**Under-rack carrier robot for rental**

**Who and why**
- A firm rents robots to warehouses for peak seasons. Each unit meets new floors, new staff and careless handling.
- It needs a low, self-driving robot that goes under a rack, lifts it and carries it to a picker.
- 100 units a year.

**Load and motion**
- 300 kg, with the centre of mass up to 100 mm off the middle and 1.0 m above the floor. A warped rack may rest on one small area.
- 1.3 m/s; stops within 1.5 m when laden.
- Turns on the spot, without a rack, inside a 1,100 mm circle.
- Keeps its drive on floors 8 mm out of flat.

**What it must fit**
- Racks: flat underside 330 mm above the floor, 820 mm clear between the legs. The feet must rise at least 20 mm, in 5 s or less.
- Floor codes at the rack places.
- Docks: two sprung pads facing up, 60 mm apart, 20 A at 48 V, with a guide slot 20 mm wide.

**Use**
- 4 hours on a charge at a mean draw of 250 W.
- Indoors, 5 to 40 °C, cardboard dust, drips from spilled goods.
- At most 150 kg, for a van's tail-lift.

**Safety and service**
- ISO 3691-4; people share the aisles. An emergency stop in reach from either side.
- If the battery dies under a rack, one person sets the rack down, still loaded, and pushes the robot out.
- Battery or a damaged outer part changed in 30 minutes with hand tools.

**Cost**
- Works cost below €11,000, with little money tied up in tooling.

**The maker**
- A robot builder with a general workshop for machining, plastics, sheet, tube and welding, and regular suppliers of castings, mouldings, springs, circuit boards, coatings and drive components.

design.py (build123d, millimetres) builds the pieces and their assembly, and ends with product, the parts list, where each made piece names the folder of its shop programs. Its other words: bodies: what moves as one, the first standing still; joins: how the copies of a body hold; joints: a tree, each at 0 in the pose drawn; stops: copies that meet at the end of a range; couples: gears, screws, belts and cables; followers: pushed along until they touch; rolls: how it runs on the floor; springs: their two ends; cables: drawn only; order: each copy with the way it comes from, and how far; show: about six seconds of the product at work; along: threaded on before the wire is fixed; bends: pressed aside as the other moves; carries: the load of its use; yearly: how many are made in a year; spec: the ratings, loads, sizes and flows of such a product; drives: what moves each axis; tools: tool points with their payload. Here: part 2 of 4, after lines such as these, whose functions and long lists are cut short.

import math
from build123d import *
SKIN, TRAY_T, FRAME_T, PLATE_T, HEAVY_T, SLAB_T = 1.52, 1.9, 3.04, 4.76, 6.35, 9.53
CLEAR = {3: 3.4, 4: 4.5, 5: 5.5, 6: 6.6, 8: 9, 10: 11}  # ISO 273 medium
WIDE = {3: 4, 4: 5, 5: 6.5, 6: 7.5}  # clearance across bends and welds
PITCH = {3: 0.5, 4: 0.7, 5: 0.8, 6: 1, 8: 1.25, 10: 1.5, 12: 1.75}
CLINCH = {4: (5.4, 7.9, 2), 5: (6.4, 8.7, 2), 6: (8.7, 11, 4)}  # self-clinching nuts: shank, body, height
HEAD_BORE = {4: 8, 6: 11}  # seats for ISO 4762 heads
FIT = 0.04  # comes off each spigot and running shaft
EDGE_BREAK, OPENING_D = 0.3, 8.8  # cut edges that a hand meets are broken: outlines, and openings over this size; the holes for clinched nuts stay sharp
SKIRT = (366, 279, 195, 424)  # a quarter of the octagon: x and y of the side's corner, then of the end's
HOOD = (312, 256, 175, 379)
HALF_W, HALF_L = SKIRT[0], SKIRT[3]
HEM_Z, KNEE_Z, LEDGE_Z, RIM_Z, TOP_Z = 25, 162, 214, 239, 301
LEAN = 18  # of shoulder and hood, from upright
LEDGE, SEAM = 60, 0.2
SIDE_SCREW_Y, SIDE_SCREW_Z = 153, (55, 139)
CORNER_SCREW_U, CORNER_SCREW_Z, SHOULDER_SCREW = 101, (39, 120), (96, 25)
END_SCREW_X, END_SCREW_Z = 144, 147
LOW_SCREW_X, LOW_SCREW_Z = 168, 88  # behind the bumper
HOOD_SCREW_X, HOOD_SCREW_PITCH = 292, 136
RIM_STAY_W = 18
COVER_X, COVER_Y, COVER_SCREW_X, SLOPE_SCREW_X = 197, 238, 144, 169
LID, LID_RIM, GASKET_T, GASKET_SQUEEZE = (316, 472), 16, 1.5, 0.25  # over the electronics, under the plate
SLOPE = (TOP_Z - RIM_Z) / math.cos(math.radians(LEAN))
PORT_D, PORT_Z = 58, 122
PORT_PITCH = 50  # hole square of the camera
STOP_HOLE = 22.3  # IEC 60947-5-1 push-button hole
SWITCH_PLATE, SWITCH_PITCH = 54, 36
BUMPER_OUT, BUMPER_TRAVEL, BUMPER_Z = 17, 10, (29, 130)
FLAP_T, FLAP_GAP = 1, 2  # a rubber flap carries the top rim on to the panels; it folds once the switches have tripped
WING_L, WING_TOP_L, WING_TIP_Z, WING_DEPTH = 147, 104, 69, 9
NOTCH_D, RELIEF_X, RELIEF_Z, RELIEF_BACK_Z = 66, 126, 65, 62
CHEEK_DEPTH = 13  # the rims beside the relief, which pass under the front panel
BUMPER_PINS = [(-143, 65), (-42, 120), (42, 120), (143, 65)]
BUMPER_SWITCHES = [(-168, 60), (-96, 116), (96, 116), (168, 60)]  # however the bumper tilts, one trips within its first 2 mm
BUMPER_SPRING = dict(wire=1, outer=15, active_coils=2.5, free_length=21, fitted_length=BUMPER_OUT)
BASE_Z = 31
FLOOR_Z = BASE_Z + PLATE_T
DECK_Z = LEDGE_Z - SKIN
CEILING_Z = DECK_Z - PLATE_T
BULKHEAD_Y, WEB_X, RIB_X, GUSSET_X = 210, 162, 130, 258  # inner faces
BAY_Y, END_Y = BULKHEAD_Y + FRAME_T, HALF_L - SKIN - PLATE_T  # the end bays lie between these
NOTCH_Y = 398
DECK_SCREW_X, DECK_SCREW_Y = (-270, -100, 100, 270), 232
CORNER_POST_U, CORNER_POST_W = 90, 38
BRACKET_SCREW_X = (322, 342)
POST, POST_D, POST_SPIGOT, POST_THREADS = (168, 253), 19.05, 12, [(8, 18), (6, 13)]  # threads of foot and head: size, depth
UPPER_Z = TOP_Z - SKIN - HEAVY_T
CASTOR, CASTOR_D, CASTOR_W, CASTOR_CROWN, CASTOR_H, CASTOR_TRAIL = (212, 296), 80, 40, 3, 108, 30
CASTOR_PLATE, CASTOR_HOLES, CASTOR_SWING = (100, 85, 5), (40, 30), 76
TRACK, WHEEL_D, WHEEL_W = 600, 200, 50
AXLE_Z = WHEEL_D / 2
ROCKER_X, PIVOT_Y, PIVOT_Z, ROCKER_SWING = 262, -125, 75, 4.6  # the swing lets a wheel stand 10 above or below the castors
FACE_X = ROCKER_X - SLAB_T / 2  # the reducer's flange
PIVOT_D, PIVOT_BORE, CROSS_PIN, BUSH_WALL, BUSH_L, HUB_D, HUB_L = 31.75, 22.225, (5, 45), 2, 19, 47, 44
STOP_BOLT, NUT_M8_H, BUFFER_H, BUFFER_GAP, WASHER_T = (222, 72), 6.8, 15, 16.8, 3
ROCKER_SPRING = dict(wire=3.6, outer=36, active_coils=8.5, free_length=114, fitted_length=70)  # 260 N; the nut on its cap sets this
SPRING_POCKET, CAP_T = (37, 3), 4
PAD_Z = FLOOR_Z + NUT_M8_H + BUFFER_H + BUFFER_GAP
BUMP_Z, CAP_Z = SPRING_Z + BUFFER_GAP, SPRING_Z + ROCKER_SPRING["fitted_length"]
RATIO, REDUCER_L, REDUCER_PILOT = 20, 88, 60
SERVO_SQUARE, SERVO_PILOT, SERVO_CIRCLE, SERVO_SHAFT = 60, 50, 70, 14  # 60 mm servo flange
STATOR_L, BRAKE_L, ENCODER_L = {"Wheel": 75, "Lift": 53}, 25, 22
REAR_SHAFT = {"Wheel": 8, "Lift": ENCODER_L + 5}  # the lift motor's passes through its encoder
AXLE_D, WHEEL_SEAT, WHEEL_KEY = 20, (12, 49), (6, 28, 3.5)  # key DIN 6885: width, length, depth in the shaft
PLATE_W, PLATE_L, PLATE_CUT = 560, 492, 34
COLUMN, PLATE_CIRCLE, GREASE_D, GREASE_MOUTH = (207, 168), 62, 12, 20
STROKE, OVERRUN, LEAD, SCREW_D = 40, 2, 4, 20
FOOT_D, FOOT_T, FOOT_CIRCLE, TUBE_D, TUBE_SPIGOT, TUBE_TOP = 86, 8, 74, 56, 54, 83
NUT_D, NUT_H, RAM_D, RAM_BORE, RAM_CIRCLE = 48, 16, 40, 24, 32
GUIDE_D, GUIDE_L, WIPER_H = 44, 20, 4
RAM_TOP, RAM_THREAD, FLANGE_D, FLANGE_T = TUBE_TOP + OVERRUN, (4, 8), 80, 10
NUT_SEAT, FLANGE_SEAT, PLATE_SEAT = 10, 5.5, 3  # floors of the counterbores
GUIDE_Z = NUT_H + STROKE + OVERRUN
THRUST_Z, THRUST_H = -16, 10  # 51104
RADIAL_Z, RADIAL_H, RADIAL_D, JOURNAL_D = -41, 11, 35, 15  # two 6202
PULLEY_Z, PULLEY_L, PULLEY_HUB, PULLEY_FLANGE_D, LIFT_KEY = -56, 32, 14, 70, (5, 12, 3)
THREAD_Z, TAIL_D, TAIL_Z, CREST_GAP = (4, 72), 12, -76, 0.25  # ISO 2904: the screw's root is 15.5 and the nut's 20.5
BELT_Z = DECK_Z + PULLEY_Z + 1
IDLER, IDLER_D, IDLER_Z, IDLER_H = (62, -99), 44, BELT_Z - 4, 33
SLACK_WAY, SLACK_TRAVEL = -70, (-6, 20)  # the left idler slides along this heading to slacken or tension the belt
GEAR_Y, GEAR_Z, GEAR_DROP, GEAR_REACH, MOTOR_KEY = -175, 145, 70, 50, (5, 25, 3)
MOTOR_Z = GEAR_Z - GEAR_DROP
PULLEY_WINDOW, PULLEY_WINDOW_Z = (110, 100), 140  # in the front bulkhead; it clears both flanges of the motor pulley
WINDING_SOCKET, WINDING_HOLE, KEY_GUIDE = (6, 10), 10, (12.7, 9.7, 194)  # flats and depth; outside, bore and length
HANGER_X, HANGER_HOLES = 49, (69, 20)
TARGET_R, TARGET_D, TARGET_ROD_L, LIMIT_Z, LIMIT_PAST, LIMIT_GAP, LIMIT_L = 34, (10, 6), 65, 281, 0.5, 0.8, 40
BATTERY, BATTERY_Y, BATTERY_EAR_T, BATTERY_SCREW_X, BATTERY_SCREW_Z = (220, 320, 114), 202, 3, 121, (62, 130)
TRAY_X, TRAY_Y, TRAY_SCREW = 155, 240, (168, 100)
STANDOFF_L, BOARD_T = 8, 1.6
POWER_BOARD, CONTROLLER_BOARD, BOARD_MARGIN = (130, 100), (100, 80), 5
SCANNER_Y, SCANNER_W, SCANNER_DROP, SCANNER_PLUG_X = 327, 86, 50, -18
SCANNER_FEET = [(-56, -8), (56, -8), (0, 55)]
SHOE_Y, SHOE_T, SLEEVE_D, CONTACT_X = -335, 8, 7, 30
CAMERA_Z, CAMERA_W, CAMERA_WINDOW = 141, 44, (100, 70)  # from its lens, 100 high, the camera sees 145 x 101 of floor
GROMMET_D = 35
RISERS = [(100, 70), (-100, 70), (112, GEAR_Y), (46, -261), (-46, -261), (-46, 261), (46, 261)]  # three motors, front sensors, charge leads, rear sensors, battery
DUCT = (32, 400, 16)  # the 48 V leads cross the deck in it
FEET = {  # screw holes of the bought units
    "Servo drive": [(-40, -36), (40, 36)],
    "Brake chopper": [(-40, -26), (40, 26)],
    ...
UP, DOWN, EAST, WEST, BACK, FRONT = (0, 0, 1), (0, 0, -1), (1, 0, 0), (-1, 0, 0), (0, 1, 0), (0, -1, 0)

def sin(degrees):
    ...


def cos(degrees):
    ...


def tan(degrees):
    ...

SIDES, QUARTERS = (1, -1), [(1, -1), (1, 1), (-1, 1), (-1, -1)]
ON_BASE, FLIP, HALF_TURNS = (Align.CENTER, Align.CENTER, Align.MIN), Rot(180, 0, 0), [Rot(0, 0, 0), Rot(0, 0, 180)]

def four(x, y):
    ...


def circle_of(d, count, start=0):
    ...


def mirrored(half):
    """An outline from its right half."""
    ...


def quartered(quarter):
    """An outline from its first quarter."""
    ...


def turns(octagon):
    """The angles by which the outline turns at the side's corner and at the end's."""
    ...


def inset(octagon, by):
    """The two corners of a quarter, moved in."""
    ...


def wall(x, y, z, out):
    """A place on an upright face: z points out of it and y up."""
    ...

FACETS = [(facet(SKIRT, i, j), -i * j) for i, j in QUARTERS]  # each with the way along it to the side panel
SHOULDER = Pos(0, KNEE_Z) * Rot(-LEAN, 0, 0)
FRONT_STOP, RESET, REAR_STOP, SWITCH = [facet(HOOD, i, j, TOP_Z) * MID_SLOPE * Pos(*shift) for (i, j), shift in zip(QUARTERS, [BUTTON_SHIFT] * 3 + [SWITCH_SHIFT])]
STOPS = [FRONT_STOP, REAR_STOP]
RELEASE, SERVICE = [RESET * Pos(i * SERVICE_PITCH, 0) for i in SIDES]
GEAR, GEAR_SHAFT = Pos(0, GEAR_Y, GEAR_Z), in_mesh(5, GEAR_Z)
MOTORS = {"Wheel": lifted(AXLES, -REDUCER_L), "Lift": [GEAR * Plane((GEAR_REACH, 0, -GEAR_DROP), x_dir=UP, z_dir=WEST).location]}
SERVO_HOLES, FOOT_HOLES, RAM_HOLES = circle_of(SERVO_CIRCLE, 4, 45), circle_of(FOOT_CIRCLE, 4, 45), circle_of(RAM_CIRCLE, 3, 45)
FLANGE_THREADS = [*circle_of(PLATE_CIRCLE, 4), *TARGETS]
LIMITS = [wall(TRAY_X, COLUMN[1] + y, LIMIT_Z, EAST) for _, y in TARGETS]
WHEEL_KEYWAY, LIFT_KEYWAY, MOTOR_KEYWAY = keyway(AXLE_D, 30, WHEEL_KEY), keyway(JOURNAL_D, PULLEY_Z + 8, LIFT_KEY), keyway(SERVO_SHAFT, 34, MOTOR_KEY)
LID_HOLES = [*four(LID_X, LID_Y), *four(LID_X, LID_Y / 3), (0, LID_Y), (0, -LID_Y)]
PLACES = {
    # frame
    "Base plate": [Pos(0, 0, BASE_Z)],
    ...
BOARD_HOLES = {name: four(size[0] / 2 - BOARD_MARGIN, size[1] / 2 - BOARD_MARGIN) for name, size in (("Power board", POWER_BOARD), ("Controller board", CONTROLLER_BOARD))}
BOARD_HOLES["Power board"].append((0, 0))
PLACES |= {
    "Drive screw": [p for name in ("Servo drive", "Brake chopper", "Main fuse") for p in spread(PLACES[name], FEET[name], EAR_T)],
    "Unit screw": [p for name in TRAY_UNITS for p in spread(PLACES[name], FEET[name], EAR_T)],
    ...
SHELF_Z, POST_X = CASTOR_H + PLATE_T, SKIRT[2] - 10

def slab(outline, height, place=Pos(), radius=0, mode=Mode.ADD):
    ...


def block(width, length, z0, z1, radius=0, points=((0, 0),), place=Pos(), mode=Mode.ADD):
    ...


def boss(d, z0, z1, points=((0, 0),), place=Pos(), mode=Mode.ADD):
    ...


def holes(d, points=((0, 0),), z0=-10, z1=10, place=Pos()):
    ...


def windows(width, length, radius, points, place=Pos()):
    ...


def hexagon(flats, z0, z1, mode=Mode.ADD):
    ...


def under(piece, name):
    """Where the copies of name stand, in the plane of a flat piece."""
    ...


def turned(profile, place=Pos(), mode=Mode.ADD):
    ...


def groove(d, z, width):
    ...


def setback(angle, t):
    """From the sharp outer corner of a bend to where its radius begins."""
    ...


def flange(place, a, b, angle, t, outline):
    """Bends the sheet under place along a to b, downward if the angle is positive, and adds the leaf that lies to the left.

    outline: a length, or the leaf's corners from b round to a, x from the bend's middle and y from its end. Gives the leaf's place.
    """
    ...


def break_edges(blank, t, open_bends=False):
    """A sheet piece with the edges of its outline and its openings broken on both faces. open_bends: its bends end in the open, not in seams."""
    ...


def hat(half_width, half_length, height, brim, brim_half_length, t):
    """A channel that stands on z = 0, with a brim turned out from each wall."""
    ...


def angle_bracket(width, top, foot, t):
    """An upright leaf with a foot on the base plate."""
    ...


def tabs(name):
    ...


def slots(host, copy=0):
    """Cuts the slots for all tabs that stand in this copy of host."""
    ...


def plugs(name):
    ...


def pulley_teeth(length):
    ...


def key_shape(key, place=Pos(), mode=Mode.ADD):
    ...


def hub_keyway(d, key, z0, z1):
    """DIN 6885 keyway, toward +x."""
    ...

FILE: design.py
def hood_blank():
    crest, (side, end), relief = setback(90 - LEAN, SKIN), turns(HOOD), 0.9
    corners = quartered(inset(HOOD, crest))[::-1]
    angles = [side if abs(y) < HOOD[1] else end for _, y in corners]
    edges = [(Vector(a), Vector(b)) for a, b in zip(corners, corners[1:] + corners[:1])]
    bends = [(tuple(a + (b - a).normalized() * relief)[:2], tuple(b - (b - a).normalized() * relief)[:2]) for a, b in edges]

    def mitre(half, angle):
        return [(half - SEAM + (crest + (crest + y) * sin(LEAN) - SKIN * cos(LEAN)) * tan(angle / 2), y) for y in (2, SLOPE - crest)]

    with BuildPart() as hood:
        slab([point for bend in bends for point in bend], -SKIN)
        for k, (a, b) in enumerate(bends):
            half = math.dist(a, b) / 2 + relief
            flange(Pos(), a, b, 90 - LEAN, SKIN, mitre(half, angles[(k + 1) % 8]) + [(-x, y) for x, y in mitre(half, angles[k])[::-1]])
        holes(FLANGE_D + 4, four(*COLUMN))
        holes(CLEAR[5], under("Hood", "Hood screw") + under("Hood", "Cover top screw"))
        holes(WIDE[6], four(*POST))
        windows(280, 100, 10, [(0, j * 322) for j in SIDES])  # service openings
        windows(LID[0] + 3, LID[1] + 3, 9, [(0, 0)])  # the lid lies in this
        for place in (*STOPS, RESET, RELEASE):
            holes(STOP_HOLE, place=Pos(0, 0, -TOP_Z) * place)
        holes(12.3, place=Pos(0, 0, -TOP_Z) * SERVICE)
        holes(10, place=Pos(0, 0, -TOP_Z) * SWITCH)
        holes(CLEAR[4], four(SWITCH_PITCH / 2, SWITCH_PITCH / 2), place=Pos(0, 0, -TOP_Z) * SWITCH)
        for place in PLACES["Hood nut"]:
            holes(CLINCH[5][0], place=Pos(0, 0, -TOP_Z) * place)
    return hood.part


def make_hood():
    return break_edges(hood_blank(), SKIN)


def make_rim_stay():
    # It ties a corner facet to both its neighbours, and carries a blow on the button
    (side, end), (side_turn, end_turn) = inset(HOOD, SKIN / cos(LEAN) - (TOP_Z - RIM_Z - TRAY_T) * tan(LEAN)), turns(HOOD)
    with BuildPart() as stay:
        slab([side, end, (end[0] - RIM_STAY_W / sin(end_turn), end[1]), (side[0], side[1] - RIM_STAY_W / sin(side_turn))], TRAY_T, Pos(0, 0, -TRAY_T / 2))
    return stay.part


def end_cover_blank():
    crest = setback(90 - LEAN, SKIN)
    bend_y = HOOD[3] + SKIN * tan(45 - LEAN / 2) - crest
    corner_y = HOOD[3] - (COVER_X - HOOD[2]) * tan(turns(HOOD)[1]) - crest
    hem = (HOOD[2] + SLOPE * sin(LEAN) * tan(turns(HOOD)[1] / 2), SLOPE + SKIN / cos(LEAN) - crest)
    with BuildPart() as cover:
        slab(mirrored([(COVER_X, COVER_Y), (COVER_X, corner_y), (HOOD[2], bend_y)]), -SKIN)
        flange(Pos(), (-HOOD[2], bend_y), (HOOD[2], bend_y), 90 - LEAN, SKIN, mirrored([hem]))
        holes(WIDE[5], mirrored([(COVER_SCREW_X, POST[1])]))
        holes(12, mirrored([POST]))  # round the heads of the post screws
        for place in PLACES["Cover slope screw"][2:]:
            holes(WIDE[5], place=Pos(0, 0, -TOP_Z - SKIN) * place)
    return cover.part


def make_end_cover():
    return break_edges(end_cover_blank(), SKIN)


def lid_blank():
    with BuildPart() as lid:
        block(*LID, 0, SKIN, 8)
        holes(CLEAR[4], LID_HOLES)
    return lid.part


def make_lid():
    return break_edges(lid_blank(), SKIN)


def make_lid_gasket():
    with BuildPart() as gasket:
        block(*LID, 0, GASKET_T, 8)
        windows(LID[0] - 2 * LID_RIM, LID[1] - 2 * LID_RIM, 8, [(0, 0)])
        holes(WIDE[4], LID_HOLES)
    return gasket.part


def bumper_blank():
    (bottom, top), turn, depth = BUMPER_Z, turns(SKIRT)[1], BUMPER_OUT - BUMPER_TRAVEL
    back, knee, lip = setback(90, SKIN), setback(turn, SKIN), 42
    half, edge, rim = SKIRT[2] + BUMPER_OUT * tan(turn / 2) - knee, top - back, depth - back
    wing_rim, lip_z = WING_DEPTH - back, RELIEF_Z + setback(lip, SKIN)
    mitre = wing_rim * tan(turn / 2)

    def rim_along(place, a, b, cut_a=0, cut_b=0, rim=rim):
        flange(place, a, b, 90, SKIN, [(math.dist(a, b) / 2 - cut_b, rim), (cut_a - math.dist(a, b) / 2, rim)])

    def shortened(a, b):
        way = (Vector(b) - Vector(a)).normalized()
        return [tuple(Vector(a) + way)[:2], tuple(Vector(b) - way)[:2]]

    # A wing's free edges, as heights and distances from its bend: top, slant and tip.
    corners = [(edge, 0), (edge, WING_TOP_L - back), (WING_TIP_Z - 1, WING_L - back - knee), (bottom - 1, WING_L - back - knee)]
    rims = [shortened(a, b) for a, b in zip(corners, corners[1:])]
    with BuildPart() as bumper:
        slab(mirrored([(RELIEF_X - 2, lip_z), (RELIEF_X - 2, lip_z + 2), (RELIEF_X + back, lip_z + 2), (RELIEF_X + back, bottom), (half, bottom), (half, edge)]), -SKIN)
        holes(NOTCH_D, [(0, PORT_Z)])
        windows(NOTCH_D, 20, 0, [(0, PORT_Z + 10)])
        flange(Pos(), (RELIEF_X - 2, lip_z), (2 - RELIEF_X, lip_z), lip, SKIN, 15)
        rim_along(Pos(), (NOTCH_D / 2, edge), (half - 1, edge), cut_b=mitre)
        rim_along(Pos(), (1 - half, edge), (-NOTCH_D / 2, edge), cut_a=mitre)
        for i in SIDES:
            rim_along(Pos(), *[(i * (RELIEF_X + back), z) for z in (bottom, lip_z - 19)][::i], rim=CHEEK_DEPTH - back)  # it ends where the lip's blank begins
            edges = [[(i * ((edge + bottom) / 2 - z), out) for z, out in pair][::i] for pair in rims][::i]
            wing = flange(Pos(), *[(i * half, edge), (i * half, bottom)][::i], turn, SKIN, [point for pair in edges for point in pair][::-1])
            for a, b in edges:
                rim_along(wing, a, b, mitre * (a[1] < 2), mitre * (b[1] < 2), wing_rim)
        holes(CLEAR[6], BUMPER_PINS, -2, 2)
    return bumper.part


def make_bumper():
    return break_edges(bumper_blank(), SKIN, open_bends=True)


def make_bumper_flap():
    turn = turns(SKIRT)[1]

    def edge(out, along):
        corner = SKIRT[2] + out * tan(turn / 2)
        return [(NOTCH_D / 2, out), (corner, out), (corner + along * cos(turn), out - along * sin(turn))]

    root = BUMPER_OUT - setback(90, SKIN)
    with BuildPart() as flap:
        slab(edge(FLAP_GAP, WING_TOP_L - 9) + edge(root, WING_TOP_L - 5)[::-1], FLAP_T, Pos(0, 0, -FLAP_T / 2))
    return flap.part


# The pins are 1 under their short bushes, so that a blow on an edge can tilt the bumper through its whole travel, 9 degrees at most.
BUMPER_PIN_D, BUMPER_PIN_L, BUMPER_PIN_THREAD, BUMPER_PIN_HEAD = 9, HALF_L - END_Y + 1 + BUMPER_OUT - SKIN, (6, 12), (13, 5)  # head: flats, height
BUMPER_PIN = [(0, -BUMPER_PIN_HEAD[1]), (7.7, -BUMPER_PIN_HEAD[1], 0.5), (7.7, 0), (BUMPER_PIN_D / 2, 0), (BUMPER_PIN_D / 2, BUMPER_PIN_L, 0.5), (0, BUMPER_PIN_L)]


def tapped_hole(d, depth, points=((0, 0),), place=Pos()):
    """A blind thread that runs down from place, with its drilled hole beyond."""
    holes(d, points, -depth, 0, place)
    holes(round(d - PITCH[d] + 0.01, 1), points, -depth - 3 * PITCH[d], 0, place)


def make_bumper_pin():
    with BuildPart() as pin:
        turned(BUMPER_PIN)
        hexagon(BUMPER_PIN_HEAD[0], -BUMPER_PIN_HEAD[1], BUMPER_PIN_L, Mode.INTERSECT)  # held from the open corner while its screw is tightened
        tapped_hole(*BUMPER_PIN_THREAD, place=Pos(0, 0, BUMPER_PIN_L))
    return pin.part


def make_top_plate():
    with BuildPart() as plate:
        with BuildSketch() as outline:
            Rectangle(PLATE_W, PLATE_L)
            chamfer(outline.vertices(), PLATE_CUT)
        extrude(amount=SLAB_T)
        chamfer(plate.edges().filter_by(Plane.XY), EDGE_BREAK)
        with Locations(*[(x, y, SLAB_T) for x, y in four(*COLUMN)]):
            CounterSinkHole(GREASE_D / 2, GREASE_MOUTH / 2, counter_sink_angle=90)
            with PolarLocations(PLATE_CIRCLE / 2, 4):
                CounterBoreHole(CLEAR[6] / 2, HEAD_BORE[6] / 2, SLAB_T - PLATE_SEAT)
                CounterSinkHole(CLEAR[6] / 2, HEAD_BORE[6] / 2 + EDGE_BREAK, counter_sink_angle=90)
    return plate.part


# ================================================================ frame
def base_plate_blank():
    side, end = inset(SKIRT, SKIN)
    rear = [(ROCKER_X + 7, 90), (side[0], 90), side, end]
    with BuildPart() as plate:
        slab(mirrored([(RIB_X - 4, -NOTCH_Y), (RIB_X + 8, -end[1]), *[(x, -y) for x, y in reversed(rear)], *rear]), PLATE_T)
        holes(2 * CASTOR_SWING, four(*CASTOR))
        windows(*CAMERA_WINDOW, 5, [(0, 0)])
        slab(mirrored([(45, -29), (45, 10), (36, 26)]), PLATE_T, Pos(0, SHOE_Y), 5, Mode.SUBTRACT)
        windows(BATTERY[0] - 60, 105, 12, [(0, BATTERY_Y + j * 90) for j in SIDES])  # the battery's steel case closes these
        for place, way in FACETS:  # the corner posts stand in these notches
            block(CORNER_POST_W + 20, 2 * KNEE_Z, -SKIN - PLATE_T, 0, points=[(way * (CORNER_POST_U + 9.8), 0)], place=Pos(0, 0, -BASE_Z) * place, mode=Mode.SUBTRACT)
        slots("Base plate")
        holes(CLEAR[8], under("Base plate", "Stop bolt"))
        for name in ("Side bracket screw", "Charge shoe screw"):
            holes(5, under("Base plate", name))
    return plate.part


def make_base_plate():
    return break_edges(base_plate_blank(), PLATE_T)


def cross_wall():
    """A bulkhead, with the brim that the deck is screwed to and the slots of its two castor shelves."""
    top, brim = CEILING_Z - setback(90, FRAME_T), 290
    slab(mirrored([(HALF_W - 8, FLOOR_Z), (HALF_W - 8, 60), (brim, top - 8), (brim, top)]), -FRAME_T)
    flange(Pos(), (-brim, top), (brim, top), 90, FRAME_T, mirrored([(brim, 26), (80, 26), (72, 18)]))
    holes(CLINCH[6][0], [(x, DECK_SCREW_Y - BULKHEAD_Y) for x in DECK_SCREW_X], place=Pos(0, CEILING_Z) * Rot(-90, 0, 0))
    slots("Bulkhead")


def make_bulkhead():
    with BuildPart() as bulkhead:
        cross_wall()
        windows(*PULLEY_WINDOW, 15, [(0, PULLEY_WINDOW_Z)])
        tabs("Bulkhead")
    return bulkhead.part


def make_rear_bulkhead():
    with BuildPart() as bulkhead:
        cross_wall()
        windows(BATTERY[0] + 3, 2 * BATTERY[2] + 6, 4, [(0, FLOOR_Z)])  # the battery slides through
        holes(CLINCH[6][0], under("Rear bulkhead", "Battery nut"))
        tabs("Rear bulkhead")
    return bulkhead.part


def make_web():
    with BuildPart() as web:
        slab(mirrored([(BULKHEAD_Y, FLOOR_Z), (BULKHEAD_Y, BELT_Z - 8), (150, BELT_Z - 8), (135, CEILING_Z)]), FRAME_T)
        windows(148, 92, 10, [(36, AXLE_Z + 1)])  # the wheel motor swings here
        holes(KEY_GUIDE[0] + 0.15, [(GEAR_Y, MOTOR_Z)])
        holes(PIVOT_D + 0.15, [(PIVOT_Y, PIVOT_Z)])
        tabs("Web")
    return web.part


def make_key_guide():
    outside, bore, length = KEY_GUIDE
    return make_ring(bore, outside, length)


def rib_blank():
    with BuildPart() as rib:
        slab([(BAY_Y, FLOOR_Z), (NOTCH_Y, FLOOR_Z), (END_Y, RELIEF_BACK_Z + 4), (END_Y, KNEE_Z - 4), (370, CEILING_Z), (280, CEILING_Z), (275, CEILING_Z - 10), (BAY_Y, CEILING_Z - 10)], FRAME_T)
        windows(110, 48, 15, [(322, 148)])  # a hand reaches camera, pins and switches through these
        windows(140, 40, 15, [(315, 74)])
        slots("Rib", 2)
        tabs("Rib")
    return rib.part


def make_rib():
    return break_edges(rib_blank(), FRAME_T)


def make_castor_shelf():
    inner, outer = RIB_X + FRAME_T, GUSSET_X + 12
    with BuildPart() as shelf:
        slab([(inner, BAY_Y), (outer, BAY_Y), (outer, 348), (160, END_Y), (inner, END_Y)], PLATE_T)
        holes(CLEAR[8], four(*CASTOR_HOLES[::-1]), place=Pos(*CASTOR))
        slots("Castor shelf")
        tabs("Castor shelf")
    return shelf.part


def make_shelf_gusset():
    with BuildPart() as gusset:
        slab([(BAY_Y, SHELF_Z), (345, SHELF_Z), (345, SHELF_Z + 12), (BAY_Y + 20, CEILING_Z - 12), (BAY_Y, CEILING_Z - 12)], FRAME_T)
        tabs("Shelf gusset")
    return gusset.part


def make_end_plate():
    with BuildPart() as plate:
        slab(mirrored([(RIB_X, RELIEF_BACK_Z), (RIB_X, FLOOR_Z), (POST_X, FLOOR_Z), (POST_X, KNEE_Z - 2)]), PLATE_T)
        holes(PORT_D, [(0, PORT_Z)])
        holes(4, four(PORT_PITCH / 2, PORT_PITCH / 2), place=Pos(0, PORT_Z))
        holes(5, under("End plate", "End panel screw")[:4])
        holes(12, BUMPER_PINS + BUMPER_SWITCHES)  # H7 seats of the bushes; M12 x 1 for the switches
        tabs("End plate")
    return plate.part


def door_post_blank():
    with BuildPart() as post:
        slab([(RIB_X, FLOOR_Z), (POST_X, FLOOR_Z), (POST_X, KNEE_Z - 2), (RIB_X, KNEE_Z - 2)], PLATE_T)
        holes(5, [(END_SCREW_X, END_SCREW_Z), (LOW_SCREW_X, LOW_SCREW_Z)])
        tabs("Door post")
    return post.part


def make_door_post():
    return break_edges(door_post_blank(), PLATE_T)


def make_corner_post():
    half, knee = CORNER_POST_W / 2, KNEE_Z - SKIN * tan(LEAN / 2) - setback(LEAN, PLATE_T)
    with BuildPart() as post:
        slab(mirrored([(half, BASE_Z), (half, knee)]), -PLATE_T)
        flange(Pos(), (-half, knee), (half, knee), LEAN, PLATE_T, mirrored([(half - 5, 36)]))
        holes(5, mirrored([(CORNER_SCREW_U - CORNER_POST_U, z) for z in CORNER_SCREW_Z]))
        holes(5, mirrored([(SHOULDER_SCREW[0] - CORNER_POST_U, SHOULDER_SCREW[1])]), place=Pos(0, 0, SKIN) * SHOULDER)
    return post.part


ON_FLOOR = Pos(0, FLOOR_Z) * Rot(-90, 0, 0)  # a bracket's foot; y runs away from its face


def make_side_bracket():
    with BuildPart() as bracket:
        angle_bracket(30, SIDE_SCREW_Z[1] + 12, 52, PLATE_T)
        holes(5, [(0, z) for z in SIDE_SCREW_Z])
        holes(WIDE[5], [(0, HALF_W - SKIN - x) for x in BRACKET_SCREW_X], place=ON_FLOOR)
    return bracket.part


def deck_blank():
    side, end = inset(SKIRT, 20)
    notch = SCANNER_W / 2 + 1.5
    with BuildPart() as deck:
        slab(quartered([(ROCKER_X + 7, 36), (side[0], 36), side, end]), PLATE_T)
        holes(TUBE_D + 0.4, four(*COLUMN))
        holes(CLINCH[6][0], under("Deck", "Column nut"))
        holes(5, under("Deck", "Scanner standoff") + under("Deck", "Camera bracket screw"))
        holes(3, under("Deck", "Ledge screw"))
        holes(WIDE[6], under("Deck", "Deck screw"))
        holes(CLEAR[8], four(*POST))
        holes(CLEAR[10], [(-IDLER[0], IDLER[1])])
        with BuildSketch(Plane(Pos(*IDLER) * Rot(0, 0, SLACK_WAY))):  # a bar in the slack end levers the idler back
            with Locations((sum(SLACK_TRAVEL) / 2, 0)):
                SlotCenterToCenter(SLACK_TRAVEL[1] - SLACK_TRAVEL[0], CLEAR[10])
        extrude(amount=PLATE_T, mode=Mode.SUBTRACT)
        holes(GROMMET_D, RISERS)
        holes(CLEAR[6], under("Deck", "Hanger screw"))
        holes(4, under("Deck", "Drive screw"))
        slots("Deck")
        windows(90, 56, 12, mirrored([(92, 0)]))  # the wheel motors are plugged through these
        windows(84, 62, 12, mirrored([(72, 135)]))  # the battery closes these, and the ledges the next four
        windows(38, 180, 12, four(313, 150))
        for turn in HALF_TURNS:  # each scanner lifts out with its plug
            windows(2 * notch, 2 * notch, 4, [(0, -SCANNER_Y)], turn)
            windows(16, 16, 3, [(SCANNER_PLUG_X, notch - SCANNER_Y)], turn)
        windows(50, 55, 12, four(97, 318))
    return deck.part


def make_deck():
    return break_edges(deck_blank(), PLATE_T)


POST_L = UPPER_Z - DECK_Z
POST_PROFILE = [(0, 0), (POST_D / 2, 0, 0.5), (POST_D / 2, POST_L, 0.5), (POST_SPIGOT / 2, POST_L), (POST_SPIGOT / 2, POST_L + 6, 0.8), (0, POST_L + 6)]


def make_post():
    with BuildPart() as post:
        turned(POST_PROFILE)
        tapped_hole(*POST_THREADS[0], place=FLIP)
        tapped_hole(*POST_THREADS[1], place=Pos(0, 0, POST_L + 6))
    return post.part


def upper_frame_blank():
    with BuildPart() as frame:
        slab(quartered([(HOOD_SCREW_X + 11, 225), (255, POST[1] + 14)]), HEAVY_T, radius=4)
        windows(LID[0] - 2 * LID_RIM, LID[1] - 2 * LID_RIM, 8, [(0, 0)])
        holes(4, LID_HOLES)
        windows(85, 210, 12, mirrored([(232, 0)]))
        holes(FLANGE_D + 4, four(*COLUMN))
        holes(POST_SPIGOT + 0.4, four(*POST))
        for name in ("Hood screw", "Cover top screw", "Tray screw"):
            holes(5, under("Upper frame", name))
    return frame.part


def make_upper_frame():
    return break_edges(upper_frame_blank(), HEAVY_T)


# ================================================================ wheel suspension
ARM_PIVOT, ARM_EYE_R, PAD_L = (PIVOT_Y, PIVOT_Z - AXLE_Z), 34, 46


def make_rocker_arm():
    nose, tail, seat = PIVOT_Y - ARM_EYE_R, STOP_BOLT[1] + PAD_L / 2, PAD_Z + SLAB_T - AXLE_Z
    chin, brow = ARM_PIVOT[1] - ARM_EYE_R, ARM_PIVOT[1] + ARM_EYE_R
    with BuildPart() as arm:
        with BuildSketch() as outline:
            Polygon(
                (nose, chin), (PIVOT_Y + 18, chin), (-70, -46), (30, -46), (tail - PAD_L - 4, seat), (tail, seat), (tail, seat + 22),
                (30, 46), (-30, 46), (PIVOT_Y, brow), (nose, brow), align=None)
            fillet(outline.vertices().filter_by_position(Axis.X, nose - 1, 31), 20)
        extrude(amount=SLAB_T)
        holes(REDUCER_PILOT)  # H7 for the reducer's pilot
        holes(CLEAR[6], SERVO_HOLES)
        holes(HUB_D, [ARM_PIVOT])
        tabs("Rocker arm")
    return arm.part


BUSH_D = PIVOT_D + 2 * BUSH_WALL
ROCKER_HUB = [(BUSH_D / 2, -HUB_L / 2, 1), (25, -HUB_L / 2, 0.5), (25, -SLAB_T / 2), (HUB_D / 2 - 0.05, -SLAB_T / 2), (HUB_D / 2 - 0.05, HUB_L / 2, 1), (BUSH_D / 2, HUB_L / 2, 1)]


def make_rocker_hub():
    with BuildPart() as hub:
        turned(ROCKER_HUB)
    return hub.part


def rocker_pad_blank():
    inward, outward = PAD_L / 2, FACE_X + SLAB_T - STOP_BOLT[0]  # it ends flush with the outside of the arm
    with BuildPart() as plate:
        block(inward + outward, PAD_L, 0, SLAB_T, 3, [((outward - inward) / 2, 0)])
        slots("Rocker pad")
        holes(14)
    return plate.part


def make_rocker_pad():
    with BuildPart() as plate:
        add(rocker_pad_blank())
        holes(SPRING_POCKET[0], z0=SLAB_T - SPRING_POCKET[1])
    return plate.part


CAP_STEM = CAP_Z - BUMP_Z - BUFFER_H  # it backs the bump buffer, inside the spring
SPRING_CAP = [(4.2, -CAP_STEM), (12, -CAP_STEM, 0.5), (12, -6), (14, -6, 1), (14, 0), (18.5, 0, 0.5), (18.5, CAP_T, 0.5), (4.2, CAP_T)]


def make_spring_cap():
    with BuildPart() as cap:
        turned(SPRING_CAP)
    return cap.part


# One tube carries both rockers, so the two wheels run parallel.
PIVOT_END = ROCKER_X + 37
PIVOT_AXLE = [(PIVOT_BORE / 2, -PIVOT_END), *[((PIVOT_D - 0.05) / 2, i * PIVOT_END, 0.4) for i in (-1, 1)], (PIVOT_BORE / 2, PIVOT_END)]


def make_pivot_axle():
    with BuildPart() as axle:
        turned(PIVOT_AXLE)
        for place in PLACES["Axle cross pin"]:
            holes(CROSS_PIN[0], z0=-PIVOT_D, z1=PIVOT_D, place=PLACES["Pivot axle"][0].inverse() * place)
    return axle.part


def make_ring(bore, outside, height):
    with BuildPart() as ring:
        Cylinder(outside / 2, height, align=ON_BASE)
        Hole(bore / 2)
    return ring.part


def coil(spring):
    return make_ring(spring["outer"] - 2 * spring["wire"], spring["outer"], spring["fitted_length"])


def make_bumper_spring():
    return coil(BUMPER_SPRING)


def make_rocker_spring():
    return coil(ROCKER_SPRING)


# ================================================================ lift columns
# The outer rings of the 6202 float in an H7 seat, so the 51104 alone sets the screw's height; the shoulder only stops it being lifted out.
WEB_Z, END_PLAY = RADIAL_Z + 2 * RADIAL_H, 0.5
BEARING_HOUSING = [
    *[(RADIAL_D / 2, RADIAL_Z, 0.5), (22, RADIAL_Z, 0.5), (22, -22), (TUBE_D / 2, -22, 1), (TUBE_D / 2, 0), (FOOT_D / 2, 0, 0.5), (FOOT_D / 2, FOOT_T, 0.5)],
    *[(TUBE_SPIGOT / 2, FOOT_T, 0.6), (TUBE_SPIGOT / 2, 3), (25, 3), (25, -3), (18, -3, 0.5), (18, THRUST_Z), (13.5, THRUST_Z), (13.5, WEB_Z + END_PLAY), (RADIAL_D / 2, WEB_Z + END_PLAY)],
]


def make_bearing_housing():
    with BuildPart() as housing:
        turned(BEARING_HOUSING)
        holes(CLEAR[6], FOOT_HOLES)
    return housing.part


GUIDE_TUBE = [
    *[(NUT_D / 2, 4, 0.8), ((TUBE_SPIGOT - FIT) / 2, 4, 0.5), ((TUBE_SPIGOT - FIT) / 2, FOOT_T), (FOOT_D / 2, FOOT_T, 0.5), (FOOT_D / 2, 2 * FOOT_T, 0.5), (TUBE_D / 2, 2 * FOOT_T)],
    *[(TUBE_D / 2, TUBE_TOP, 0.5), (NUT_D / 2, TUBE_TOP, 0.5), (NUT_D / 2, TUBE_TOP - WIPER_H), (GUIDE_D / 2, TUBE_TOP - WIPER_H, 0.5), (GUIDE_D / 2, GUIDE_Z), (NUT_D / 2, GUIDE_Z)],
]


def make_guide_tube():
    with BuildPart() as tube:
        turned(GUIDE_TUBE)
        holes(CLEAR[6], FOOT_HOLES, 0, 2 * FOOT_T)
    return tube.part


# The Tr20 x 4 threads of screw and nut are drawn plain
COLLAR_Z = THRUST_Z + THRUST_H
LIFT_SCREW = [
    *[(0, TAIL_Z), (TAIL_D / 2, TAIL_Z, 1.2), (TAIL_D / 2, PULLEY_Z + 0.5), (JOURNAL_D / 2, PULLEY_Z + 0.5, 0.5), (JOURNAL_D / 2, WEB_Z), (SCREW_D / 2, WEB_Z, 0.5)],
    *[(SCREW_D / 2, COLLAR_Z), (14, COLLAR_Z), (14, COLLAR_Z + 3), (SCREW_D / 2, COLLAR_Z + 3), (SCREW_D / 2, THREAD_Z[1], 2.3), (0, THREAD_Z[1])],
]
THREAD_RELIEFS = [(15.2, COLLAR_Z + 3, THREAD_Z[0] - COLLAR_Z - 3), (9.6, PULLEY_Z - 3, 3.5)]  # for Tr20 x 4 and M12: diameter, start, width


def make_lift_screw():
    with BuildPart() as screw:
        turned(LIFT_SCREW)
        for relief in THREAD_RELIEFS:
            groove(*relief)
        key_shape(LIFT_KEY, LIFT_KEYWAY, Mode.SUBTRACT)
    return screw.part


LIFT_NUT = [(SCREW_D / 2, 0), (NUT_D / 2 - 0.1, 0, 0.5), (NUT_D / 2 - 0.1, NUT_H, 0.5), ((RAM_BORE - FIT) / 2, NUT_H), ((RAM_BORE - FIT) / 2, NUT_H + 8, 0.5), (SCREW_D / 2, NUT_H + 8)]


def make_lift_nut():
    with BuildPart() as nut:
        turned(LIFT_NUT)
        holes(CLEAR[4], RAM_HOLES, 0, NUT_H)
        holes(HEAD_BORE[4], RAM_HOLES, 0, NUT_SEAT)
    return nut.part


RAM = [(RAM_BORE / 2, NUT_H, 0.6), ((RAM_D - FIT) / 2, NUT_H, 0.8), ((RAM_D - FIT) / 2, RAM_TOP, 0.8), (RAM_BORE / 2, RAM_TOP, 0.6)]


def make_ram():
    with BuildPart() as ram:
        turned(RAM)
        tapped_hole(*RAM_THREAD, RAM_HOLES, Pos(0, 0, RAM_TOP))
        tapped_hole(*RAM_THREAD, [(x, -y) for x, y in RAM_HOLES], Pos(0, 0, NUT_H) * FLIP)
    return ram.part


RAM_FLANGE = [(GREASE_D / 2, -3), ((RAM_BORE - FIT) / 2, -3, 0.5), ((RAM_BORE - FIT) / 2, 0), (FLANGE_D / 2, 0, 0.5), (FLANGE_D / 2, FLANGE_T, 0.5), (GREASE_D / 2, FLANGE_T)]


def make_ram_flange():
    with BuildPart() as disc:
        turned(RAM_FLANGE)
        holes(CLEAR[4], RAM_HOLES)
        holes(HEAD_BORE[4], RAM_HOLES, FLANGE_SEAT, FLANGE_T)
        holes(6, FLANGE_THREADS)
    return disc.part


PULLEY_BORE = [(JOURNAL_D / 2, 0), (JOURNAL_D / 2, PULLEY_HUB, 0.5), (23.5, PULLEY_HUB), (23.5, PULLEY_L)]  # hollow, so that the bearings lie in the belt's plane


def make_column_pulley():
    with BuildPart() as pulley:
        pulley_teeth(PULLEY_L)
        turned([(0, 0), *PULLEY_BORE, (0, PULLEY_L)], mode=Mode.SUBTRACT)
        hub_keyway(JOURNAL_D, LIFT_KEY, 0, PULLEY_HUB)
    return pulley.part


def make_pulley_flange():
    return make_ring(TAIL_D + 0.3, PULLEY_FLANGE_D, FRAME_T)


SPACER_L = CEILING_Z - IDLER_Z - IDLER_H
IDLER_SPACER = [(5, 0), (8, 0), (8, 2), (12.7, 2, 0.5), (12.7, SPACER_L, 0.5), (5, SPACER_L)]  # tapped M10: with the idler's screw it makes a stud


def make_idler_spacer():
    with BuildPart() as spacer:
        turned(IDLER_SPACER)
    return spacer.part


def make_motor_hanger():
    with BuildPart() as hanger:
        hat(HANGER_X, 32, CEILING_Z - GEAR_Z, 27, 32, FRAME_T)
        holes(SERVO_PILOT + 0.3)
        holes(CLEAR[5], SERVO_HOLES)
        holes(CLINCH[6][0], four(*HANGER_HOLES), 0, CEILING_Z - GEAR_Z)
    return hanger.part


# ================================================================ carriers of the electrics
def make_electronics_tray():
    with BuildPart() as tray:
        hat(TRAY_X, TRAY_Y, UPPER_Z - RIM_Z, 20, 120, TRAY_T)
        holes(CLEAR[5], four(*TRAY_SCREW), 0, UPPER_Z - RIM_Z)
        holes(CLINCH[4][0], under("Electronics tray", "Tray nut"))
        holes(4.2, under("Electronics tray", "Board standoff"))
        windows(34, 50, 8, [(IDLER[0] + 3, IDLER[1] - 6)])  # socket and bar reach the belt's tensioner, beside the boards
        for place in PLACES["Tray grommet"]:
            holes(GROMMET_D, z0=-1, z1=3, place=Pos(0, 0, -RIM_Z) * place)
        for place in LIMITS:
            holes(8.3, z0=-3, z1=1, place=Pos(0, 0, -RIM_Z) * place)
    return tray.part


def make_scanner_plate():
    with BuildPart() as plate:
        slab(mirrored([(44, -44), (65, -18), (65, 2), (44, 43), (10, 65)]), -FRAME_T, radius=5)
        holes(CLEAR[5], SCANNER_FEET + FEET["Laser scanner"])
    return plate.part


def make_camera_bracket():
    with BuildPart() as bracket:
        angle_bracket(CAMERA_W + 16, FLOOR_Z + CEILING_Z - CAMERA_Z + 15, 29, FRAME_T)  # it hangs from the deck
        holes(CLEAR[4], under("Camera bracket", "Floor camera screw"))
        holes(CLEAR[5], [(place.position.X, -place.position.Y - CAMERA_W / 2) for place in PLACES["Camera bracket screw"]], place=ON_FLOOR)
    return bracket.part


def make_charge_shoe():
    with BuildPart() as shoe:
        slab(mirrored([(9, -76), (9, -54), (56, -24), (56, 38)]), SHOE_T, radius=8)  # the nose finds the dock's guide
        holes(SLEEVE_D + 0.3, FEET["Charge shoe"])
        holes(8.3, mirrored([(CONTACT_X, 0)]))
    return shoe.part


CONTACT_THREAD, CONTACT_L, CONTACT_RELIEF = 8, 24, (6.2, 0, 3)
CHARGE_CONTACT = [(0, -4), (12.5, -4, 1.5), (12.5, 0), (CONTACT_THREAD / 2, 0), (CONTACT_THREAD / 2, CONTACT_L, 0.9), (0, CONTACT_L)]


def make_charge_contact():
    with BuildPart() as contact:
        turned(CHARGE_CONTACT)
        groove(*CONTACT_RELIEF)
    return contact.part


def bare_board(name, size):
    with BuildPart() as board:
        block(*size, 0, BOARD_T)
        holes(3.2, BOARD_HOLES[name])
    return board.part


def make_power_board():
    return bare_board("Power board", POWER_BOARD)


def make_controller_board():
    return bare_board("Controller board", CONTROLLER_BOARD)

# ================================================================ standard parts
HEADS = {  # diameter or flats, height, socket
    "ISO4762": {4: (7, 4, 3), 5: (8.5, 5, 4), 6: (10, 6, 5), 8: (13, 8, 6)},
    "ISO7380": {3: (5.7, 1.65, 2), 4: (7.6, 2.2, 2.5), 5: (9.5, 2.75, 3), 6: (10.5, 3.3, 4)},
    "ISO4017": {8: (13, 5.3, 0), 10: (16, 6.4, 0)},
    "ISO4026": {5: (0, 0, 2.5)},
    "ROD": {6: (0, 0, 0)},
}
NUT_SIZES = {"ISO4032 M8": (8, 13, 6.8, 0), "ISO4035 M6": (6, 10, 3.2, 0), "ISO4035 M8x1": (8, 13, 4, 0), "ISO4035 M12x1": (12, 18, 6, 0)}  # thread, flats, height, insert
NUT_SIZES |= {"ISO7040 M8": (8, 13, 6.8, 2.4), "ISO4032 M10": (10, 16, 8.4, 0), "ISO7040 M12": (12, 18, 10.8, 3.6)}
FASTENERS = {  # screws that go into metal get medium thread lock
    "ISO7380 M3x6": ["Ledge screw", "Board screw"],
    "ISO7380 M4x8": ["Port screw", "Drive screw", "Unit screw", "Rail screw", "Floor camera screw", "Lid screw"],
    "ISO7380 M4x12": ["Main switch screw"],
    "ISO7380 M5x8": ["Side panel screw", "End panel screw", "Corner panel screw", "Upper corner screw", "Cover slope screw", "Hood screw", "Tray screw", "Camera bracket screw"],
    "ISO7380 M5x10": ["Side bracket screw"],
    "ISO7380 M5x12": ["Cover top screw", "Scanner screw", "Scanner plate screw", "Lift reducer screw"],
    "ISO7380 M5x16": ["Charge shoe screw"],
    "ISO7380 M6x12": ["Deck screw", "Post head screw", "Bumper screw"],
    "ISO4762 M4x12": ["Ram foot screw", "Ram head screw"],
    "ISO4762 M5x16": ["Wheel motor screw", "Lift motor screw"],
    "ISO4762 M6x12": ["Top plate screw", "Hanger screw", "Battery screw"],
    "ISO4762 M6x20": ["Wheel reducer screw"],
    "ISO4762 M6x25": ["Column screw"],
    "ISO4762 M6x16": ["Limit target screw"],
    f"ROD M6x{TARGET_ROD_L}": ["Limit target rod"],
    "ISO4762 M8x20": ["Castor screw", "Wheel screw", "Post foot screw"],
    "ISO4017 M8x160": ["Stop bolt"],
    "ISO4017 M10x80": ["Idler screw"],
    "ISO4026 M5x8": ["Pulley set screw"],
    "ISO4032 M8": ["Stop bolt nut", "Charge contact nut"],
    "ISO4035 M6": ["Limit target nut"],
    "ISO4035 M8x1": ["Limit switch nut"],
    "ISO4035 M12x1": ["Bumper switch nut", "Service socket nut"],
    "ISO7040 M8": ["Castor nut", "Spring nut"],
    "ISO4032 M10": ["Idler nut"],
    "ISO7040 M12": ["Pulley nut"],
    "CLINCH M4": ["Tray nut"],
    "CLINCH M5": ["Hood nut"],
    "CLINCH M6": ["Deck nut", "Battery nut", "Hanger nut", "Column nut"],
}
STANDARD = {name: size for size, names in FASTENERS.items() for name in names}


def make_fastener(size):
    standard, numbers = size.split(" M")
    with BuildPart() as fastener:
        if standard == "CLINCH":
            shank, body, height = CLINCH[int(numbers)]
            boss(shank, -0.9, 0)
            boss(body, 0, height)
            Hole(int(numbers) / 2)
        elif size in NUT_SIZES:
            d, flats, height, insert = NUT_SIZES[size]
            hexagon(flats, 0, height)
            boss(flats - 1, 0, height + insert)
            Hole(d / 2)
        else:
            d, length = map(int, numbers.split("x"))
            head, height, socket = HEADS[standard][d]
            turned([(0, -length), (d / 2, -length, 0.1 * d), (d / 2, 0), (0, 0)])
            if standard == "ISO7380":
                with BuildSketch(Plane.XZ):
                    with BuildLine():
                        Polyline((0.22 * head, height), (0, height), (0, 0), (head / 2, 0), (head / 2, 0.15 * height))
                        RadiusArc((0.22 * head, height), (head / 2, 0.15 * height), 0.55 * head)
                    make_face()
                revolve(axis=Axis.Z)
            elif standard == "ISO4762":
                boss(head, 0, height)
            elif standard == "ISO4017":
                hexagon(head, 0, height)
            if socket:
                hexagon(socket, height - 0.65 * socket, height, Mode.SUBTRACT)
    return fastener.part


def make_key(key):
    with BuildPart() as part:
        key_shape(key)
    return part.part


def make_flanged_bush(bore, wall, length, flange_d):
    with BuildPart() as bush:
        boss(bore + 2 * wall, wall - length, 0)
        boss(flange_d, 0, wall)
        Hole(bore / 2)
    return bush.part


def make_spring_pin():
    r, half = CROSS_PIN[0] / 2, CROSS_PIN[1] / 2
    with BuildPart() as pin:
        turned([(r - 1, -half), (r, -half, 0.6), (r, half, 0.6), (r - 1, half)])
        block(1, r, -half, half, points=[(0, r)], mode=Mode.SUBTRACT)
    return pin.part


def make_grommet(panel):
    neck, lip = GROMMET_D / 2, GROMMET_D / 2 + 2
    with BuildPart() as grommet:
        turned([(14, -2.2, 0.8), (lip, -2.2, 0.8), (lip, 0), (neck, 0), (neck, panel), (lip, panel), (lip, panel + 2.2, 0.8), (14, panel + 2.2, 0.8)])
    return grommet.part


THRUST_BALL_BEARING_BORE = 20  # bore of the shaft washer
THRUST_BALL_BEARING_OD = 35  # outside diameter of the housing washer
THRUST_BALL_BEARING_H = 10  # height
THRUST_BALL_BEARING_HB = 21  # bore of the housing washer, clear of the shaft
THRUST_BALL_BEARING_R = 0.3  # smallest corner radius of the washers
THRUST_BALL_BEARING_BALL = 5.556  # ball diameter
THRUST_BALL_BEARING_N = 13  # balls


def thrust_ball_bearing_helper(bore, outside):
    with BuildPart() as washer:
        Cylinder(outside / 2, (THRUST_BALL_BEARING_H - 0.55 * THRUST_BALL_BEARING_BALL) / 2, align=(Align.CENTER, Align.CENTER, Align.MIN))
        Cylinder(bore / 2, THRUST_BALL_BEARING_H, mode=Mode.SUBTRACT)
        fillet(washer.edges().filter_by(GeomType.CIRCLE).group_by(Axis.Z)[0], THRUST_BALL_BEARING_R)
        with Locations((0, 0, THRUST_BALL_BEARING_H / 2 + 0.02 * THRUST_BALL_BEARING_BALL - 0.02)):
            Torus((THRUST_BALL_BEARING_BORE + THRUST_BALL_BEARING_OD) / 4, 0.52 * THRUST_BALL_BEARING_BALL, mode=Mode.SUBTRACT)  # the groove that the balls run in
    return washer.part


def make_thrust_ball_bearing_housing_washer():
    return thrust_ball_bearing_helper(THRUST_BALL_BEARING_HB, THRUST_BALL_BEARING_OD)


def make_thrust_ball_bearing_balls():
    with BuildPart() as balls:
        Cylinder((THRUST_BALL_BEARING_BORE + THRUST_BALL_BEARING_OD) / 4 + 0.58 * THRUST_BALL_BEARING_BALL, 0.35 * THRUST_BALL_BEARING_BALL)  # the cage
        Cylinder((THRUST_BALL_BEARING_BORE + THRUST_BALL_BEARING_OD) / 4 - 0.58 * THRUST_BALL_BEARING_BALL, THRUST_BALL_BEARING_H, mode=Mode.SUBTRACT)
        with PolarLocations((THRUST_BALL_BEARING_BORE + THRUST_BALL_BEARING_OD) / 4, THRUST_BALL_BEARING_N):
            Sphere(THRUST_BALL_BEARING_BALL / 2)
    return Pos(0, 0, THRUST_BALL_BEARING_H / 2) * balls.part


def make_thrust_ball_bearing_shaft_washer():
    return Location((0, 0, THRUST_BALL_BEARING_H), (180, 0, 0)) * thrust_ball_bearing_helper(THRUST_BALL_BEARING_BORE, THRUST_BALL_BEARING_OD - 0.2)


def make_cable_clip():
    with BuildPart() as clip:
        block(14, 14, 0, 0.8, 2)
        for turn in HALF_TURNS:
            slab([(4, 0), (5, 0), (5, 7), (3.5, 8.8), (0.6, 8.8), (0.6, 7.8), (3, 7.8), (4, 6.6)], 5, turn * wall(-2.5, 0, 0, EAST))
    return clip.part


def make_cable_duct():
    with BuildPart() as duct:
        block(DUCT[0], DUCT[1], 0, DUCT[2])
        block(DUCT[0] - 2, DUCT[1], 1, DUCT[2] - 1, mode=Mode.SUBTRACT)  # its cover snaps on
    return duct.part


def make_scanner_standoff():
    with BuildPart() as standoff:
        hexagon(8, 0, SCANNER_DROP)
        boss(5, SCANNER_DROP, SCANNER_DROP + 6)
        holes(5, z1=12)
    return standoff.part


# ================================================================ bought drive units
def make_castor_plate():
    with BuildPart() as plate:
        block(*CASTOR_PLATE[:2], -CASTOR_PLATE[2], 0, 7.5)
        holes(CLEAR[8], four(*CASTOR_HOLES))
        turned([(0, -3), (29, -3), (32, -9.5), (8, -9.5), (8, -19.2), (12, -19.2), (9, -23), (0, -23)])  # upper race and king pin
    return plate.part


CASTOR_AXLE = Pos(-CASTOR_TRAIL, 0, CASTOR_D / 2 - CASTOR_H) * Rot(90, 0, 0)


def make_castor_fork():
    with BuildPart() as fork:
        slab([(31, -15), (-31, -15), (-44, -66), (-40, -79), (-24, -81), (31, -26)], 52, wall(0, 26, 0, FRONT))
        block(120, 44, -100, -19, mode=Mode.SUBTRACT)
        turned([(0, -15), (34, -15), (32, -9.6), (0, -9.6)])
        holes(16.2, z0=-20)
        boss(12, -33, 33, place=CASTOR_AXLE)
        for z in (-32, 26):
            slab(circle_of(20.8, 6), 6, CASTOR_AXLE * Pos(0, 0, z))
    return fork.part


def make_castor_wheel():
    edge = (CASTOR_D / 2 - CASTOR_CROWN, CASTOR_W / 2)
    half = [(6.1, 21.8), (11, 21.8), (11, 18), (20, 18), (20, 8), (28, 8), (28, edge[1]), edge]
    with BuildPart() as wheel:
        with BuildSketch(Plane(CASTOR_AXLE * Plane.XZ.location)):
            with BuildLine():
                Polyline(*reversed(half), *[(r, -z) for r, z in half])
                ThreePointArc((edge[0], -edge[1]), (CASTOR_D / 2, 0), edge)  # the crown swivels without scrubbing
            make_face()
        revolve(axis=Axis(CASTOR_AXLE))
    return wheel.part


WHEEL_MID, RIM_R = TRACK / 2 - FACE_X, 85


def make_wheel_hub():
    (z0, z1), inner, outer = WHEEL_SEAT, WHEEL_MID - WHEEL_W / 2, WHEEL_MID + WHEEL_W / 2
    with BuildPart() as hub:
        turned([(AXLE_D / 2, z0, 0.5), (24, z0), (26, z1 - 11), (78, z1 - 11), (79, inner), (RIM_R, inner), (RIM_R, outer), (79, outer), (78, z1), (AXLE_D / 2, z1)])
        holes(26, circle_of(104, 6), z0, z1)
        hub_keyway(AXLE_D, WHEEL_KEY, z0, z1)
    return hub.part


def make_wheel_tyre():
    with BuildPart() as tyre:
        boss(WHEEL_D, WHEEL_MID - WHEEL_W / 2, WHEEL_MID + WHEEL_W / 2)
        fillet(tyre.edges().filter_by(GeomType.CIRCLE), 4)
        Hole(RIM_R)
    return tyre.part


def motor_seat(place):
    """A reducer's side for a 60 mm servo; z points into the reducer."""
    holes(SERVO_PILOT, z0=0, z1=3.5, place=place)
    holes(28.1, z0=0, z1=38, place=place)
    holes(5, SERVO_HOLES, 0, 12, place)


def make_wheel_reducer_housing():
    with BuildPart() as housing:
        boss(80, -60, 0)
        boss(REDUCER_PILOT - FIT, 0, 3)
        block(SERVO_SQUARE, SERVO_SQUARE, -REDUCER_L, -60, 3)
        holes(58, z0=-51, z1=-7.9)
        holes(25.06)
        holes(6, SERVO_HOLES, -13, 0)
        motor_seat(Pos(0, 0, -REDUCER_L))
    return housing.part


def make_wheel_reducer_output():
    end = WHEEL_SEAT[1] - 1
    with BuildPart() as output:
        turned([(0, -50), (28, -50), (28, -8), (12.5, -8), (12.5, WHEEL_SEAT[0]), (AXLE_D / 2, WHEEL_SEAT[0]), (AXLE_D / 2, end, 0.8), (4, end), (4, end - 20), (0, end - 20)])
        key_shape(WHEEL_KEY, WHEEL_KEYWAY, Mode.SUBTRACT)
    return output.part


def make_lift_reducer_housing():
    side = GEAR.inverse() * MOTORS["Lift"][0]
    with BuildPart() as housing:
        block(SERVO_SQUARE, SERVO_SQUARE, -GEAR_DROP - SERVO_SQUARE / 2, 0, 3)
        block(SERVO_SQUARE - 1, SERVO_SQUARE - 1, 0, GEAR_REACH - 20, 3, place=side)
        boss(SERVO_PILOT, 0, 3)
        holes(46, z0=-GEAR_DROP - 7, z1=-7.9)
        holes(SERVO_SHAFT + 0.06)
        holes(5, SERVO_HOLES, -12, 0)
        motor_seat(side)
    return housing.part


def make_lift_reducer_output():
    with BuildPart() as output:
        turned([(0, -GEAR_DROP - 6), (12, -GEAR_DROP - 6), (12, -45), (22, -45), (22, -8), (SERVO_SHAFT / 2, -8), (SERVO_SHAFT / 2, 49, 0.8), (0, 49)])
        key_shape(MOTOR_KEY, MOTOR_KEYWAY, Mode.SUBTRACT)
    return output.part


def make_reducer_input():
    with BuildPart() as hub:  # clamping hub and first pinion
        turned([(SERVO_SHAFT / 2, 5, 0.5), (14, 5), (14, 32), (6, 32), (6, 37.5), (0, 37.5), (0, 30.5), (SERVO_SHAFT / 2, 30.5)])
    return hub.part


def motor_case(z0, z1):
    block(SERVO_SQUARE, SERVO_SQUARE, z0, z1)
    block(22, 22, z0, z1, 5, four(SERVO_SQUARE / 2, SERVO_SQUARE / 2), mode=Mode.SUBTRACT)  # the way to the flange's screws


def make_motor_stator(axis):
    with BuildPart() as stator:
        motor_case(-STATOR_L[axis], -8)
        block(SERVO_SQUARE, SERVO_SQUARE, -8, 0, 3)
        boss(SERVO_PILOT - FIT, 0, 3)
        holes(CLEAR[5], SERVO_HOLES)
        holes(33, z0=4 - STATOR_L[axis], z1=-12)
        Hole(SERVO_SHAFT / 2 + 0.03)
        plugs(f"{axis} motor stator")
    return stator.part


def make_motor_rotor(axis):
    end = -STATOR_L[axis] - BRAKE_L - REAR_SHAFT[axis]
    with BuildPart() as rotor:
        boss(SERVO_SHAFT, end, 30)
        boss(32, 4.3 - STATOR_L[axis], -12.3)  # magnets
        boss(42, -STATOR_L[axis] - 8, -STATOR_L[axis] - 5)  # brake disc
        if axis == "Lift":
            hexagon(WINDING_SOCKET[0] + 0.1, end, end + WINDING_SOCKET[1], Mode.SUBTRACT)
            turned([(0, end), (5.5, end), (0, end + 5.5)], mode=Mode.SUBTRACT)  # leads the bit in
    return rotor.part


def make_motor_brake():
    with BuildPart() as brake:
        motor_case(-BRAKE_L, 0)
        holes(44, z0=-8.2, z1=-4.8)
        Hole(SERVO_SHAFT / 2 + 1)
        plugs("Motor brake")
    return brake.part


def make_motor_encoder(axis):
    with BuildPart() as encoder:
        motor_case(-ENCODER_L, 0)
        holes(SERVO_SHAFT + 2, z0=-REAR_SHAFT[axis] - 2)
        plugs(f"{axis} motor encoder")
    return encoder.part
